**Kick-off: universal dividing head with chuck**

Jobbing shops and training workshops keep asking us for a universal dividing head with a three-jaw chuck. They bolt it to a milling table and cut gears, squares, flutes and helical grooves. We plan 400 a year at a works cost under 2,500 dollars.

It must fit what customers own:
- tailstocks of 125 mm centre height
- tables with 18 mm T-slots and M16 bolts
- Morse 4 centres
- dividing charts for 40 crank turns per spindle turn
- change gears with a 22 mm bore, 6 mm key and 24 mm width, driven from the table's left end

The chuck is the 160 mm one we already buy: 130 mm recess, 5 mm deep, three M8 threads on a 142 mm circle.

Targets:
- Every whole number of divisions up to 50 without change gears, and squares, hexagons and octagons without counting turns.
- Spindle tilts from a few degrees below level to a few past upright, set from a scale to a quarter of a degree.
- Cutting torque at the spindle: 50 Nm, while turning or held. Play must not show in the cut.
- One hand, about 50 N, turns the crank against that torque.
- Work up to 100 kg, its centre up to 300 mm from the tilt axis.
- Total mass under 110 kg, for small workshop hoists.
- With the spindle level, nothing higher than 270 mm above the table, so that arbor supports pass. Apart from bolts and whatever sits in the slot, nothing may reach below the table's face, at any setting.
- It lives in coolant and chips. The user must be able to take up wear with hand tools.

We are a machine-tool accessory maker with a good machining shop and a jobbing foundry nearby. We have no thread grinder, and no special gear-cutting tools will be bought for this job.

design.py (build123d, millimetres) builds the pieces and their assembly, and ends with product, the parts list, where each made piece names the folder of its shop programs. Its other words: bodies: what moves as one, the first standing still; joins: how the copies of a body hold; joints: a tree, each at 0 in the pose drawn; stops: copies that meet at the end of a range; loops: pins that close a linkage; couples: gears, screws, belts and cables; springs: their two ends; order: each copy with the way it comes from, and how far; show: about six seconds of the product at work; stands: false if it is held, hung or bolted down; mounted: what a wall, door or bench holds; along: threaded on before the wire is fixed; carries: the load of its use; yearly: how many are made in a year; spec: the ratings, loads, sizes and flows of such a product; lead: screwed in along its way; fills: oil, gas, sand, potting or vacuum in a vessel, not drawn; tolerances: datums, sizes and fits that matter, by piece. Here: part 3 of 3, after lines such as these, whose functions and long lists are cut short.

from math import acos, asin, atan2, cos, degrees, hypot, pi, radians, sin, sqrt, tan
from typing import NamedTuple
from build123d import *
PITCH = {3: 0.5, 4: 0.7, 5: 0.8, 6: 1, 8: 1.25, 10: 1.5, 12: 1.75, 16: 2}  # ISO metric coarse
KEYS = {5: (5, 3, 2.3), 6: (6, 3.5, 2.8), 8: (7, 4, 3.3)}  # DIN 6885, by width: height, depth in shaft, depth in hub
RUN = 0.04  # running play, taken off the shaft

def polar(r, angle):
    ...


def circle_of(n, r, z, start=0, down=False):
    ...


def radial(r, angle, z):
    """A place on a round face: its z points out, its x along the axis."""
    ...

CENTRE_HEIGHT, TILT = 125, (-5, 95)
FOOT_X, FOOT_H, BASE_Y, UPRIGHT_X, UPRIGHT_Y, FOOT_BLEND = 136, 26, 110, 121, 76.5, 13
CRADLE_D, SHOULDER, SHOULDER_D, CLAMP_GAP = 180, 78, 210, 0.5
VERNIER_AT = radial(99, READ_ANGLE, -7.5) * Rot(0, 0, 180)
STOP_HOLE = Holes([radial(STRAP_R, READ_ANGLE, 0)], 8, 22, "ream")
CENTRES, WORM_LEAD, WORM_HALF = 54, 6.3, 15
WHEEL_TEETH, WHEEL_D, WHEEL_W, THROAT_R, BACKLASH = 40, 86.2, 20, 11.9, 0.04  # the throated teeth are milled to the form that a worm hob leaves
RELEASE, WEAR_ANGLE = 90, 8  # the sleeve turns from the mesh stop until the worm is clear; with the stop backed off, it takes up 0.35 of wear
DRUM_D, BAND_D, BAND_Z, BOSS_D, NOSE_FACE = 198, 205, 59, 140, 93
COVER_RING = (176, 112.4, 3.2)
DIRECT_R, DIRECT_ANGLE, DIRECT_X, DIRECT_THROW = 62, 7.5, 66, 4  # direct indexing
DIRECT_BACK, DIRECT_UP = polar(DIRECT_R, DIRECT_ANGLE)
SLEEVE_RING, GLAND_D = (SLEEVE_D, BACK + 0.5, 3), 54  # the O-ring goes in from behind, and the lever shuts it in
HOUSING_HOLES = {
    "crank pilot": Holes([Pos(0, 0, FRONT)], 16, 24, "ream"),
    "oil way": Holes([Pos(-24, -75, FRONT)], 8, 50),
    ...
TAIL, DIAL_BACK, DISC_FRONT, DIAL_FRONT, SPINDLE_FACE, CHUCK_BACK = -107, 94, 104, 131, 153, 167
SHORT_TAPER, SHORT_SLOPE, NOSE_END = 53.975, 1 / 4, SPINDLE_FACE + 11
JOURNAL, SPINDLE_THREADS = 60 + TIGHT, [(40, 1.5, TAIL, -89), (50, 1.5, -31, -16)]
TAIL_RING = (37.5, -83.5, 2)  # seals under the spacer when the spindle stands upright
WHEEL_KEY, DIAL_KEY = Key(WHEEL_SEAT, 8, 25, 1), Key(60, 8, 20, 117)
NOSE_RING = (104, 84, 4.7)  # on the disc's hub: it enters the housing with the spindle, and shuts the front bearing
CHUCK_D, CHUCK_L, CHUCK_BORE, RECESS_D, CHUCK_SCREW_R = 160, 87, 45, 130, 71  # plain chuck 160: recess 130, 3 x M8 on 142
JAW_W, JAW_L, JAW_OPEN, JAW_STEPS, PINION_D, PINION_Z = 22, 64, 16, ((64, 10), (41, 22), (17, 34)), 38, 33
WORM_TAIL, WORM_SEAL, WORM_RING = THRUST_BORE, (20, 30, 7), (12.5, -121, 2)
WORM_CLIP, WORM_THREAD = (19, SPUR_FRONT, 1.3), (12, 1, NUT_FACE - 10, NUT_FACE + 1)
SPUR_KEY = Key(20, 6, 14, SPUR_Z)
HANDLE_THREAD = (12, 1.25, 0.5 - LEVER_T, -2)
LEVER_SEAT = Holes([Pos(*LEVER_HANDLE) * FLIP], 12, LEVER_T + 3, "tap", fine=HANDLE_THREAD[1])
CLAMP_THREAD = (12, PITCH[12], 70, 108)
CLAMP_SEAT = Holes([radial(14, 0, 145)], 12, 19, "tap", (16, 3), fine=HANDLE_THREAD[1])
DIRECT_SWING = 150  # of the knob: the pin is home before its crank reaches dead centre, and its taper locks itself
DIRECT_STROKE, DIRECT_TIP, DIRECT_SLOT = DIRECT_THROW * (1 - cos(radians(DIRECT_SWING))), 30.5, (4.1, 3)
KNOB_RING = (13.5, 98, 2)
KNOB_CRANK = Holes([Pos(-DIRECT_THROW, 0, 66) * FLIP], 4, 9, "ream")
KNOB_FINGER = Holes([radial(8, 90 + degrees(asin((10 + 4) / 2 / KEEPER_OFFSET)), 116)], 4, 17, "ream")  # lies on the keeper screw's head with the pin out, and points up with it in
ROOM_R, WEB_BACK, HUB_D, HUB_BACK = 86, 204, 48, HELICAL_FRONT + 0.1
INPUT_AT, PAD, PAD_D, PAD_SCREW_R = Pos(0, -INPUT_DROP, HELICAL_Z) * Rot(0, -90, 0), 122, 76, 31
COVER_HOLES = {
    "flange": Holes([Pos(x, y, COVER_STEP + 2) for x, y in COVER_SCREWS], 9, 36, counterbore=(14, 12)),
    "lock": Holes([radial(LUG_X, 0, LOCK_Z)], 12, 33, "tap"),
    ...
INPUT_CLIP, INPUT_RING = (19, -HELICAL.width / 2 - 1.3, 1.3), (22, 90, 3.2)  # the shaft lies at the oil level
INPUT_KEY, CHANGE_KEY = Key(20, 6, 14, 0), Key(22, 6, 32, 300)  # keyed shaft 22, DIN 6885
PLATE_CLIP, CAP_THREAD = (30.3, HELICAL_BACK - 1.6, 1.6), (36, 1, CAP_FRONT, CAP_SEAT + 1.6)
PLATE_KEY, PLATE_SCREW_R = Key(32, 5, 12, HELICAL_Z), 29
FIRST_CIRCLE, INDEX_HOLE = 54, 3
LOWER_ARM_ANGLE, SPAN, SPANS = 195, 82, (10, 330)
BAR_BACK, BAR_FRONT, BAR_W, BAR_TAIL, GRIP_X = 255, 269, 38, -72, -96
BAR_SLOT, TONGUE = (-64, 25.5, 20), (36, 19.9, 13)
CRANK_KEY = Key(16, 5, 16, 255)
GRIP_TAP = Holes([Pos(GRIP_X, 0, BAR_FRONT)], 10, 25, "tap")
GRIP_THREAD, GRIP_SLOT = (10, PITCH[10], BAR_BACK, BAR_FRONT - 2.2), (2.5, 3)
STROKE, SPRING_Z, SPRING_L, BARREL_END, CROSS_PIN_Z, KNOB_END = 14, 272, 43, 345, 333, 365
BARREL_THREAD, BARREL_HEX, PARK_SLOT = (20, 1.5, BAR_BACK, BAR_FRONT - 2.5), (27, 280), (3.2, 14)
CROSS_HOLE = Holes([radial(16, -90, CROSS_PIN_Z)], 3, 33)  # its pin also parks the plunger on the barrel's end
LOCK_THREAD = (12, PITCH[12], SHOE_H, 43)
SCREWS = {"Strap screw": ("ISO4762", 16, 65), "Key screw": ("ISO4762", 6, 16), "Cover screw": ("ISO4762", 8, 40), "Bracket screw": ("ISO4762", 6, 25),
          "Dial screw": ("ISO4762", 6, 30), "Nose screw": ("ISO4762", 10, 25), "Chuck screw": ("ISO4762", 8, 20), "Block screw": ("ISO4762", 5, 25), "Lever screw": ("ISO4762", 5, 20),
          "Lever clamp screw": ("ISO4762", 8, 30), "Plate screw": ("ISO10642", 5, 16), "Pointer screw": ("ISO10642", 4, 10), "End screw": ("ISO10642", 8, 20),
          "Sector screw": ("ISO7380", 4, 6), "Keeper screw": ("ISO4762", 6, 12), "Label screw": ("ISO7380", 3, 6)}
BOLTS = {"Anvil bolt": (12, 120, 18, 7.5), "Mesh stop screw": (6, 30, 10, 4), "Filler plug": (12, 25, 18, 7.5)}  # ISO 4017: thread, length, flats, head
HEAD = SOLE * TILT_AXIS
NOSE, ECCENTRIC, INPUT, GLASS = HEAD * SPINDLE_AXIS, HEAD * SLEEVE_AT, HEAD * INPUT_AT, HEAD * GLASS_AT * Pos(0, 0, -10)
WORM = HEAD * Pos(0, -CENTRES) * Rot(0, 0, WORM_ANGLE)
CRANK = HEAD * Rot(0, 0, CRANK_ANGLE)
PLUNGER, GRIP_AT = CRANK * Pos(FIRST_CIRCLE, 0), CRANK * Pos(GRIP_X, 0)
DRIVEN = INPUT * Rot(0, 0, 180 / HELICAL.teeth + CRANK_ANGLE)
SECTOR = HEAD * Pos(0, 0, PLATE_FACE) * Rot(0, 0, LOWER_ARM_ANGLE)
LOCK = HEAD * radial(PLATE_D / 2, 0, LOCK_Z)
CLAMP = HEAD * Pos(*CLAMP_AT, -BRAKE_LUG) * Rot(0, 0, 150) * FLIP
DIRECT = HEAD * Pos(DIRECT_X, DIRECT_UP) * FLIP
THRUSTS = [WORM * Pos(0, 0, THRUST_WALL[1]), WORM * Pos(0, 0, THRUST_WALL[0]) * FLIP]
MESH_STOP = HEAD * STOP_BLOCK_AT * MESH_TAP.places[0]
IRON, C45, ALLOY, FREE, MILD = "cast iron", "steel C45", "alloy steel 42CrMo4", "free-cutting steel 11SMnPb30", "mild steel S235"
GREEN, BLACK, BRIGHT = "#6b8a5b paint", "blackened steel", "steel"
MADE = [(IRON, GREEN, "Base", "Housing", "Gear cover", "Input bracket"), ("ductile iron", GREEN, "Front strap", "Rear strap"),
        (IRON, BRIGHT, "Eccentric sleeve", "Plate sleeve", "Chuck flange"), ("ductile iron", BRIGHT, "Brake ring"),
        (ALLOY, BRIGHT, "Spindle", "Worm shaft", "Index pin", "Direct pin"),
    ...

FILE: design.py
THREADS = {"Spindle": SPINDLE_THREADS, "Plate sleeve": [CAP_THREAD], "Grip screw": [GRIP_THREAD], "Plunger barrel": [BARREL_THREAD],
           "Lock screw": [LOCK_THREAD], "Handle": [HANDLE_THREAD], "Worm shaft": [WORM_THREAD]}


def thread(d, pitch, z0, z1, male=True, at=Location()):
    return {"male": male, "d": d, "pitch": pitch, "from": spot(at, z0), "to": spot(at, z1)}


def tapped(holes):
    return thread(holes.d, holes.fine or PITCH[holes.d], 0, -holes.depth, False, holes.places[0])


def spot(at, z=0):
    return list((at * Pos(0, 0, z)).position)


def bought(name, material, finish, **more):
    return {"bought": name, "material": material, "finish": finish, **more}


def copies(name, count):
    return [f"{name}-{k + 1}" for k in range(count)]


def joint(name, kind, on, at, axis, **more):
    return {"name": name, "type": kind, "on": on, "moves": name, "at": spot(at), "axis": axis, **more}


def put(way, travel, *names):
    """One step for each name, or list of names."""
    return [{"put": name if isinstance(name, list) else [name], "from": list(way), "travel": travel} for name in names]


def group(name, first, *then):
    return {"group": name, "steps": [{"put": [first]}, *then]}


def along(at, way=(0, 0, 1)):
    return list((at * Pos(*way)).position - at.position)


pieces = {name: {"folder": name.lower().replace(" ", "_"), "material": material, "finish": finish} for material, finish, *names in MADE for name in names}
for name, threads in {**{name: [thread(*t) for t in male] for name, male in THREADS.items()},
                      "Sector cap": [thread(*CAP_THREAD, False)], "Crank collar": [tapped(GRIP_TAP)], "Crank bar": [thread(*BARREL_THREAD, False, Pos(FIRST_CIRCLE, 0))],
                      "Clamp screw": [thread(*CLAMP_THREAD), tapped(CLAMP_SEAT)], "Worm lever": [tapped(LEVER_SEAT)],
                      "Gear cover": [tapped(COVER_HOLES["lock"])], "Housing": [tapped(HOUSING_HOLES["clamp"])]}.items():
    pieces[name]["threads"] = threads
CHUCK, SIGHT = "three-jaw chuck 160, recess 130, bore 45", "press-in oil sight glass 28"
pieces |= {name: {"bought": f"{standard} M{d}x{length}", "finish": BLACK} for name, (standard, d, length) in SCREWS.items()}
pieces |= {name: {"bought": f"ISO4017 M{d}x{length}", "finish": BLACK} for name, (d, length, *_) in BOLTS.items()}
pieces |= {name: {"bought": size, "finish": BLACK} for name, size in {
    "Stop pin": "ISO2338 8x24", "Dial dowel": "ISO2338 5x20", "Knob dowel": "ISO2338 4x12", "Knob finger": "ISO2338 4x30", "Keeper washer": "ISO7089 M6", "Lever washer": "ISO7089 M8",
    "Crank washer": "ISO7089 M16", "Mesh stop nut": "ISO4035 M6", "Anvil nut": "ISO4035 M12", "Crank nut": "ISO4032 M16"}.items()}
pieces |= {name: bought(f"parallel key DIN6885 A {key.width} x {KEYS[key.width][0]} x {key.length}, steel C45", C45, BRIGHT) for name, key in {
    "Wheel key": WHEEL_KEY, "Dial key": DIAL_KEY, "Gear key": SPUR_KEY, "Change gear key": CHANGE_KEY, "Sleeve key": PLATE_KEY, "Crank key": CRANK_KEY}.items()}
pieces |= {f"{name} O-ring": bought(f"ORING {groove[0]}x{cord}", "rubber NBR", "black rubber") for name, groove, cord in (
    ("Cover", COVER_RING, 2.5), ("Sleeve", SLEEVE_RING, 2.5), ("Worm", WORM_RING, 1.5), ("Knob", KNOB_RING, 1.5), ("Input", INPUT_RING, 2.5), ("Tail", TAIL_RING, 1.5), ("Nose", NOSE_RING, 3.5))}
pieces |= {f"{end} bearing {ring}": bought(f"taper roller bearing {size}", "bearing steel 100Cr6", "ground steel")
           for end, size in (("Front", "30212, 60 x 110 x 23.75"), ("Rear", "32008, 40 x 68 x 19")) for ring in ("cup", "cone")}
THRUST_PARTS = {"Thrust housing washer": 8.9, "Thrust balls": 6, "Thrust shaft washer": 9.1}
pieces |= {name: bought("thrust ball bearing 51102, 15 x 28 x 9", "bearing steel 100Cr6", "ground steel", grams=grams) for name, grams in THRUST_PARTS.items()}
pieces |= {
    "Worm seal": bought("rotary shaft seal 20 x 30 x 7, type A, nbr", "rubber NBR", "black rubber", grams=6),
    "Rear seal": bought("rotary shaft seal 50 x 72 x 8, type A, nbr", "rubber NBR", "black rubber", grams=37),
    "Bearing nut": bought("precision lock nut M40 x 1.5, 58 x 14, radial screws", ALLOY, BLACK, threads=[thread(40, 1.5, 0, 14, False)]),
    "Wheel nut": bought("precision lock nut M50 x 1.5, 70 x 14, radial screws", ALLOY, BLACK, threads=[thread(50, 1.5, 0, 14, False)]),
    "Worm nut": bought("precision lock nut M12 x 1, 22 x 8, radial screws", ALLOY, BLACK, threads=[thread(12, 1, 0, 8, False)]),
    "Gear circlip": bought("shaft circlip DIN 471 20 x 1.2, groove 19 x 1.3", "spring steel", BLACK, flexible=True),
    "Sleeve circlip": bought("shaft circlip DIN 471 32 x 1.5, groove 30.3 x 1.6", "spring steel", BLACK, flexible=True),
    "Filler seal": bought("bonded seal for M12, 12.7 x 18 x 1.5, steel and nbr", "rubber NBR", "black rubber", grams=1),
    "Drain plug": bought("taper screw plug DIN906 M8x1, steel, hexagon socket 4", MILD, BLACK, threads=[thread(8, 1, 0, -8) | {"taper": "1:16"}]),
    "Cross pin": bought("slotted spring pin ISO 8752 3 x 30, heavy duty, 6.32 kN", "spring steel", BLACK),
    "Wave washer": bought("wave spring washer for bearing 6204, 46.6 x 39.2 x 0.6, 90 N", "spring steel", BRIGHT, flexible=True),
    **{f"{where} oiler": bought("press-in ball oiler 8", "brass C360", "brass") for where in ("Housing", "Bracket", "Crank")},
    "Sight bezel": bought(SIGHT, MILD, BRIGHT), "Sight glass": bought(SIGHT, "glass", "clear"),
    "Chuck body": bought(CHUCK, C45, BRIGHT, grams=9000, threads=[thread(8, PITCH[8], 0, 18, False, p) for p in circle_of(3, CHUCK_SCREW_R, 0, 90)]),
    "Chuck jaw": bought(CHUCK, "hardened steel", "dark grey steel"), "Chuck pinion": bought(CHUCK, "hardened steel", BRIGHT)}

UP, DOWN, RIGHT, LEFT, NEAR, FAR = (0, 0, 1), (0, 0, -1), (1, 0, 0), (-1, 0, 0), (0, -1, 0), (0, 1, 0)
PIN_OUT = {"plunger": STROKE}
JAWS = [NOSE * radial(JAW_OPEN + JAW_L / 2, angle, CHUCK_BACK + CHUCK_L - 12) for angle in (60, 180, 300)]
BAR_RANGE = [TONGUE[0] / 2 - BAR_SLOT[1], -BAR_SLOT[0] - TONGUE[0] / 2]
CLAMP_TURNS, LOCK_TURNS = 19, 18
SHOULDER_R, SHOULDER_LIMIT = (CRADLE_D + BAND_D) / 4, RUN / 2

product = {
    "name": "Universal dividing head with chuck", "yearly": 400, "pieces": pieces, "stands": False, "mounted": ["Base-1"],
    "bodies": {
        "frame": ["Base-1"],
        # The brake ring floats on the spindle between its two screws; a further eighth of a turn of the handle springs it shut
        "tilt": ["Housing-1", "Pointer-1", "Pointer screw-1", "Filler seal-1", "Filler plug-1", *copies("Housing oiler", 2), "Cover O-ring-1", "Sleeve O-ring-1", "Front bearing cup-1", "Rear bearing cup-1",
                 "Rear seal-1", "Brake ring-1", "Anvil bolt-1", "Anvil nut-1", "Keeper washer-1", "Keeper screw-1", "Lever washer-1", "Lever clamp screw-1",
                 "Stop block-1", *copies("Block screw", 2), "Mesh stop screw-1", "Mesh stop nut-1"],
        "spindle": ["Spindle-1", "Front bearing cone-1", "Rear bearing cone-1", "Tail O-ring-1", "Seal spacer-1", "Bearing nut-1", "Worm wheel-1", "Wheel key-1", "Wheel nut-1", "Dial-1", "Dial key-1",
                    "Index disc-1", "Nose O-ring-1", "Chuck flange-1", "Chuck body-1", *(c for name in ("Dial screw", "Dial dowel", "Nose screw", "Chuck screw", "Chuck pinion") for c in copies(name, 3))],
        **{f"jaw {k}": [f"Chuck jaw-{k}"] for k in (1, 2, 3)},
        "spindle clamp": ["Clamp screw-1", "Handle-1"],
        "direct knob": ["Direct knob-1", "Knob O-ring-1", "Knob dowel-1", "Knob finger-1"], "direct pin": ["Direct pin-1"],
        "worm release": ["Eccentric sleeve-1", *copies("Thrust housing washer", 2), "Worm seal-1", "Worm lever-1", "Handle-2", *copies("Lever screw", 3)],
        "worm": ["Worm shaft-1", "Worm O-ring-1", *copies("Thrust shaft washer", 2), "Worm spacer-1", "Worm nut-1", "Spur gear-2", "Gear key-2", "Gear circlip-2"],
        **{f"thrust cage {k}": [f"Thrust balls-{k}"] for k in (1, 2)},
        # The grip screw is run down on its shoulder with thread-locking compound, which is not listed
        "crank": ["Crank shaft-1", "Spur gear-1", "Gear key-1", "Gear circlip-1", "Crank key-1", "Crank collar-1", "Grip screw-1", "Crank washer-1", "Crank nut-1", "Crank oiler-1"],
        "crank bar": ["Crank bar-1", "Plunger barrel-1", "Plunger spring-1"], "grip": ["Grip-1"],
        "plunger": ["Index pin-1", "Plunger knob-1", "Cross pin-1"],
        "plate": ["Plate sleeve-1", "Plate gear-1", "Sleeve key-1", "Sleeve circlip-1", "Index plate-1", *copies("Plate screw", 3), "Wave washer-1", "Sector cap-1"],
        "sector": ["Lower arm-1", "Sector screw-1"], "sector span": ["Upper arm-1"], "plate lock": ["Lock screw-1", "Shoe-1"],
        "input": ["Input shaft-1", "Input O-ring-1", "Input gear-1", "Gear key-3", "Gear circlip-3", "Change gear key-1", "Inner collar-1", "Gear spacer-1", "Outer collar-1", "End washer-1", "End screw-1"]},
    # Dowels (m6), the spring pin and the seals are sold oversize, and drawn at their nominal sizes
    "joins": [[a, b, "press"] for a, b in [
        ("Stop pin-1", "Rear strap-1"), ("Worm wheel-1", "Spindle-1"), ("Crank oiler-1", "Crank shaft-1"), ("Sight bezel-1", "Gear cover-1"),
        ("Front bearing cup-1", "Housing-1"), ("Rear bearing cup-1", "Housing-1"), ("Front bearing cone-1", "Spindle-1"), ("Worm seal-1", "Eccentric sleeve-1"), ("Rear seal-1", "Housing-1"),
        ("Shoe-1", "Lock screw-1"), ("Knob dowel-1", "Direct knob-1"), ("Knob finger-1", "Direct knob-1"), ("Cross pin-1", "Plunger knob-1"), ("Cross pin-1", "Index pin-1"),
        *((oiler, "Housing-1") for oiler in copies("Housing oiler", 2)), *((oiler, "Input bracket-1") for oiler in copies("Bracket oiler", 2)),
        *((dowel, "Index disc-1") for dowel in copies("Dial dowel", 3))]],
    "joints": [
        # Strap screws, lever clamp screw, crank nut and sector screw are slackened before the setting that they hold is moved; they have no joints
        joint("tilt", "hinge", "frame", HEAD, NEAR, range=TILT, after=PIN_OUT, holds_by=["Front strap-1", "Housing-1"]),
        joint("crank", "hinge", "tilt", CRANK * Pos(0, 0, BASE_Y), NEAR, after=PIN_OUT | {"spindle clamp": 90}),
        joint("worm release", "hinge", "tilt", ECCENTRIC, NEAR, range=[0, RELEASE], holds_by=["Lever washer-1", "Worm lever-1"]),
        joint("worm", "hinge", "worm release", WORM, NEAR),
        *(joint(f"thrust cage {k + 1}", "hinge", "worm release", at, NEAR) for k, at in enumerate(THRUSTS)),
        joint("spindle", "hinge", "tilt", NOSE, RIGHT),
        joint("spindle clamp", "screw", "tilt", CLAMP * Pos(0, 0, 85), FAR, pitch=PITCH[12], range=[0, 360 * CLAMP_TURNS], comes_out=True),
        joint("direct knob", "hinge", "tilt", DIRECT * Pos(0, 0, 90), FAR, range=[0, DIRECT_SWING], holds_by=["Knob O-ring-1", "Housing-1"]),
        joint("direct pin", "slide", "tilt", NOSE * Pos(DIRECT_BACK, DIRECT_UP, DIRECT_X), RIGHT, range=[0, DIRECT_STROKE]),
        joint("crank bar", "slide", "crank", CRANK * Pos(0, 0, BAR_BACK), along(CRANK, RIGHT), range=BAR_RANGE, after=PIN_OUT, holds_by=["Crank washer-1", "Crank bar-1"]),
        joint("plunger", "slide", "crank bar", PLUNGER * Pos(0, 0, BAR_BACK), NEAR, range=[0, STROKE]),  # pulled out, it also turns, to park on its cross pin
        joint("grip", "hinge", "crank", GRIP_AT * Pos(0, 0, 300), NEAR),
        joint("plate lock", "screw", "frame", LOCK * Pos(0, 0, 15), RIGHT, pitch=PITCH[12], range=[0, 360 * LOCK_TURNS], comes_out=True),
        # The plate lock holds the input shaft through the helical gears; with the pin left in a hole, the input drives crank and spindle too
        joint("input", "hinge", "frame", INPUT * Pos(0, 0, PAD), LEFT, after=PIN_OUT | {"plate lock": 360}, holds_by=["Shoe-1", "Index plate-1"]),
        joint("plate", "hinge", "frame", HEAD * Pos(0, 0, WEB_BACK), NEAR, holds_by=["Shoe-1", "Index plate-1"]),
        joint("sector", "hinge", "plate", SECTOR, NEAR, after=PIN_OUT, holds_by=["Index plate-1", "Lower arm-1"]),
        joint("sector span", "hinge", "sector", SECTOR, NEAR, range=[span - SPAN for span in SPANS], after=PIN_OUT, holds_by=["Sector screw-1", "Upper arm-1"]),
        *(joint(f"jaw {k + 1}", "slide", "spindle", at, along(at), range=[-15, 12], holds_by=[f"Chuck jaw-{k + 1}", "Chuck body-1"]) for k, at in enumerate(JAWS))],
    "stops": [{"joint": name, "at": at, "between": pair} for name, ends, *pair in [
        ("tilt", TILT, "Housing-1", "Stop pin-1"), ("worm release", [0], "Worm lever-1", "Mesh stop screw-1"), ("worm release", [RELEASE], "Worm lever-1", "Lever clamp screw-1"),
        ("crank bar", BAR_RANGE, "Crank bar-1", "Crank collar-1"), ("plunger", [0], "Plunger knob-1", "Plunger barrel-1"), ("plunger", [STROKE], "Index pin-1", "Plunger barrel-1"),
        ("spindle clamp", [0], "Clamp screw-1", "Brake ring-1"), ("direct knob", [0], "Knob finger-1", "Keeper screw-1"), ("direct pin", [DIRECT_STROKE], "Direct pin-1", "Index disc-1"),
        ("plate lock", [0], "Shoe-1", "Index plate-1")] for at in ends],
    # These hold with the worm engaged. While the sleeve turns, the worm stays in step with the crank's gear; once it is released, the spindle turns freely
    "couples": [{"follows": "worm", "drive": "crank", "ratio": -1, "between": ["Spur gear-2", "Spur gear-1"]},
                {"follows": "spindle", "drive": "worm", "ratio": 1 / WHEEL_TEETH, "between": ["Worm wheel-1", "Worm shaft-1"]},
                {"follows": "plate", "drive": "input", "ratio": 1, "between": ["Plate gear-1", "Input gear-1"]}],
    "loops": [{"between": ["direct pin", "direct knob"], "type": "slot", "at": spot(DIRECT * KNOB_CRANK.places[0], 2), "axis": FAR, "along": UP}],
    "springs": [{"copy": "Plunger spring-1", "from": ["crank bar", spot(PLUNGER, SPRING_Z + SPRING_L)], "to": ["plunger", spot(PLUNGER, SPRING_Z)]}],
    "order": [
        {"put": ["Base-1"]}, *put(DOWN, 30, copies("Table key", 2), copies("Key screw", 2)), *put(RIGHT, 15, "Rating plate-1", copies("Label screw", 2)),
        group("dial", "Dial-1", *put(LEFT, 30, "Index disc-1", "Nose O-ring-1"), *put(RIGHT, 40, copies("Dial dowel", 3), copies("Dial screw", 3))),
        group("spindle", "Spindle-1", *put(FAR, 40, ["Dial key-1"]), *put(LEFT, 250, "@dial", "Front bearing cone-1", "Brake ring-1"),
              *put(FAR, 20, "Wheel key-1"), *put(LEFT, 130, "Worm wheel-1", "Wheel nut-1")),
        group("sleeve", "Eccentric sleeve-1", *put(NEAR, 175, [f"{name}-1" for name in THRUST_PARTS])),
        group("worm", "Worm shaft-1", *put(along(WORM, RIGHT), 20, "Gear key-2"), *put(NEAR, 30, "Spur gear-2", "Gear circlip-2")),
        group("crank shaft", "Crank shaft-1", *put(along(CRANK, RIGHT), 20, "Gear key-1"), *put(FAR, 50, "Spur gear-1", "Gear circlip-1"), *put(NEAR, 15, "Crank oiler-1")),
        group("direct knob", "Direct knob-1", *put(NEAR, 40, "Knob O-ring-1", "Knob dowel-1"), *put(along(DIRECT * KNOB_FINGER.places[0]), 20, "Knob finger-1")),
        group("clamp", "Clamp screw-1", *put(along(CLAMP, RIGHT), 20, "Handle-1")),
        group("anvil", "Anvil bolt-1", *put(FAR, 120, "Anvil nut-1")),
        group("lever", "Worm lever-1", *put(FAR, 20, "Handle-2")),
        group("mesh stop", "Mesh stop screw-1", *put(along(MESH_STOP, DOWN), 30, "Mesh stop nut-1")),
        group("head", "Housing-1", *put(RIGHT, 60, "Front bearing cup-1", "Direct pin-1"), *put(LEFT, 40, "Rear bearing cup-1"), *put(NEAR, 240, "@sleeve"),
              *put(RIGHT, 210, "@spindle"), *put(LEFT, 60, "Rear bearing cone-1", "Tail O-ring-1", "Seal spacer-1", "Rear seal-1", "Bearing nut-1"),
              *put(NEAR, 120, "@anvil"), *put(FAR, 110, "@clamp"),
              {"put": ["@worm"], "path": [[0, -6 * WORM_LEAD, 0], [0, -230, 0]], "lead": WORM_LEAD, "at": spot(WORM)},
              *put(FAR, 90, [f"{name}-2" for name in THRUST_PARTS], "Worm O-ring-1", "Worm spacer-1", "Worm seal-1", "Sleeve O-ring-1", "@lever", copies("Lever screw", 3),
                   "Worm nut-1", "Lever washer-1", "Lever clamp screw-1", "Stop block-1", copies("Block screw", 2), copies("Housing oiler", 2), "@direct knob"),
              *put(DOWN, 12, "Keeper washer-1"), *put(FAR, 30, "Keeper screw-1"), *put(along(MESH_STOP), 30, "@mesh stop"),
              *put(UP, 40, "Pointer-1", "Pointer screw-1", "Filler seal-1", "Filler plug-1"), *put(NEAR, 40, "Cover O-ring-1")),
        group("rear strap", "Rear strap-1", *put(along(HEAD * STOP_HOLE.places[0]), 30, "Stop pin-1")),
        group("front strap", "Front strap-1", *put(along(HEAD * VERNIER_AT), 30, "Tilt vernier-1", "Pointer screw-2")),
        *put(UP, 130, "@head", "@front strap", "@rear strap", copies("Strap screw", 4)),
        group("input shaft", "Input shaft-1", *put(RIGHT, 110, "Input O-ring-1"), *put(along(DRIVEN, RIGHT), 20, "Gear key-3")),
        group("plate sleeve", "Plate sleeve-1", *put(along(CRANK, RIGHT), 20, "Sleeve key-1")),
        group("lock", "Lock screw-1", *put(LEFT, 15, "Shoe-1")),
        group("cover", "Gear cover-1", *put(RIGHT, 40, ["Sight bezel-1", "Sight glass-1"]), *put(DOWN, 20, "Drain plug-1"),
              *put(LEFT, 230, "@input shaft", "Input bracket-1", copies("Bracket screw", 3)), *put(FAR, 15, copies("Bracket oiler", 2)),
              {"put": ["Input gear-1"], "path": [[21, 0, 0], [0, 100, 0]]}, {"put": ["Gear circlip-3"], "path": [[10, 0, 0], [0, 100, 0]]},
              {"put": ["Plate gear-1"], "path": [[0, 0, 8], [0, 80, 0]]}, *put(NEAR, 100, "@plate sleeve"), *put(FAR, 70, "Sleeve circlip-1")),
        *put(NEAR, 190, "@crank shaft", "@cover", copies("Cover screw", 4)),
        *put(along(DRIVEN, RIGHT), 20, "Change gear key-1"), *put(LEFT, 50, "Inner collar-1", "Gear spacer-1", "Outer collar-1", "End washer-1", "End screw-1"),
        *put(NEAR, 90, "Index plate-1", copies("Plate screw", 3), "Lower arm-1", "Upper arm-1", "Sector screw-1", "Wave washer-1", "Sector cap-1"),
        *put(RIGHT, 40, "@lock"), *put(along(CRANK, RIGHT), 20, "Crank key-1"),
        group("grip", "Crank collar-1", *put(NEAR, 100, "Grip-1", "Grip screw-1")),
        group("crank", "Crank bar-1", *put(NEAR, 100, "Plunger barrel-1"), *put(FAR, 130, "Plunger spring-1", "Index pin-1"),
              *put(NEAR, 70, "Plunger knob-1"), *put(along(PLUNGER * CROSS_HOLE.places[0]), 35, "Cross pin-1")),
        *put(NEAR, 70, "@grip", "@crank", "Crank washer-1", "Crank nut-1"),
        *put(RIGHT, 40, "Chuck flange-1", copies("Nose screw", 3), ["Chuck body-1", *copies("Chuck jaw", 3), *copies("Chuck pinion", 3)]),
        *({"put": [f"Chuck screw-{k + 1}"], "path": [[-21, 0, 0], [0, *polar(20, 90 + 120 * k)]]} for k in range(3))],
    "show": [{"move": {"plunger": STROKE, "spindle clamp": 90}, "seconds": 0.5}, {"move": {"crank": -1800}, "seconds": 3.5, "steady": True},
             {"move": {"plunger": 0, "spindle clamp": 0}, "seconds": 0.4}, {"move": PIN_OUT, "seconds": 0.4}, {"move": {"tilt": 90}, "seconds": 1.5}],
    # The shoulders keep the spindle over the table keys, so they are held close. Dial and disc are reamed as a pair, screwed together on a mandrel
    "tolerances": {"Base": {"features": [{"at": [0, side * SHOULDER, CENTRE_HEIGHT - SHOULDER_R], "place": SHOULDER_LIMIT} for side in (-1, 1)]},
                   "Housing": {"features": [{"at": [0, -SHOULDER_R, side * (SHOULDER - RUN)], "place": SHOULDER_LIMIT} for side in (-1, 1)]},
                   "together": [["Dial", "Index disc"]]},

    "carries": [{"on": ["Chuck body-1"], "newtons": 1300}], "fills": [{"in": "Housing-1", "of": "mineral oil", "litres": 0.45}],
    "spec": {"mates": [["Spindle-1", "MT4 socket", spot(NOSE, NOSE_END), RIGHT], ["Spindle-1", "MT3 socket", spot(NOSE, TAIL), LEFT],
                       ["Chuck flange-1", "back plate 160"], ["Input shaft-1", "keyed shaft 22"]],
             "work": [{"drive": "crank", "by": "hand", "out": "spindle", "travel": 360 / WHEEL_TEETH, "newtons": 60000}],
             "loads": [{"joint": "spindle", "newton_metres": 60}], "size": [616, 551, 240], "grams": 94800}}
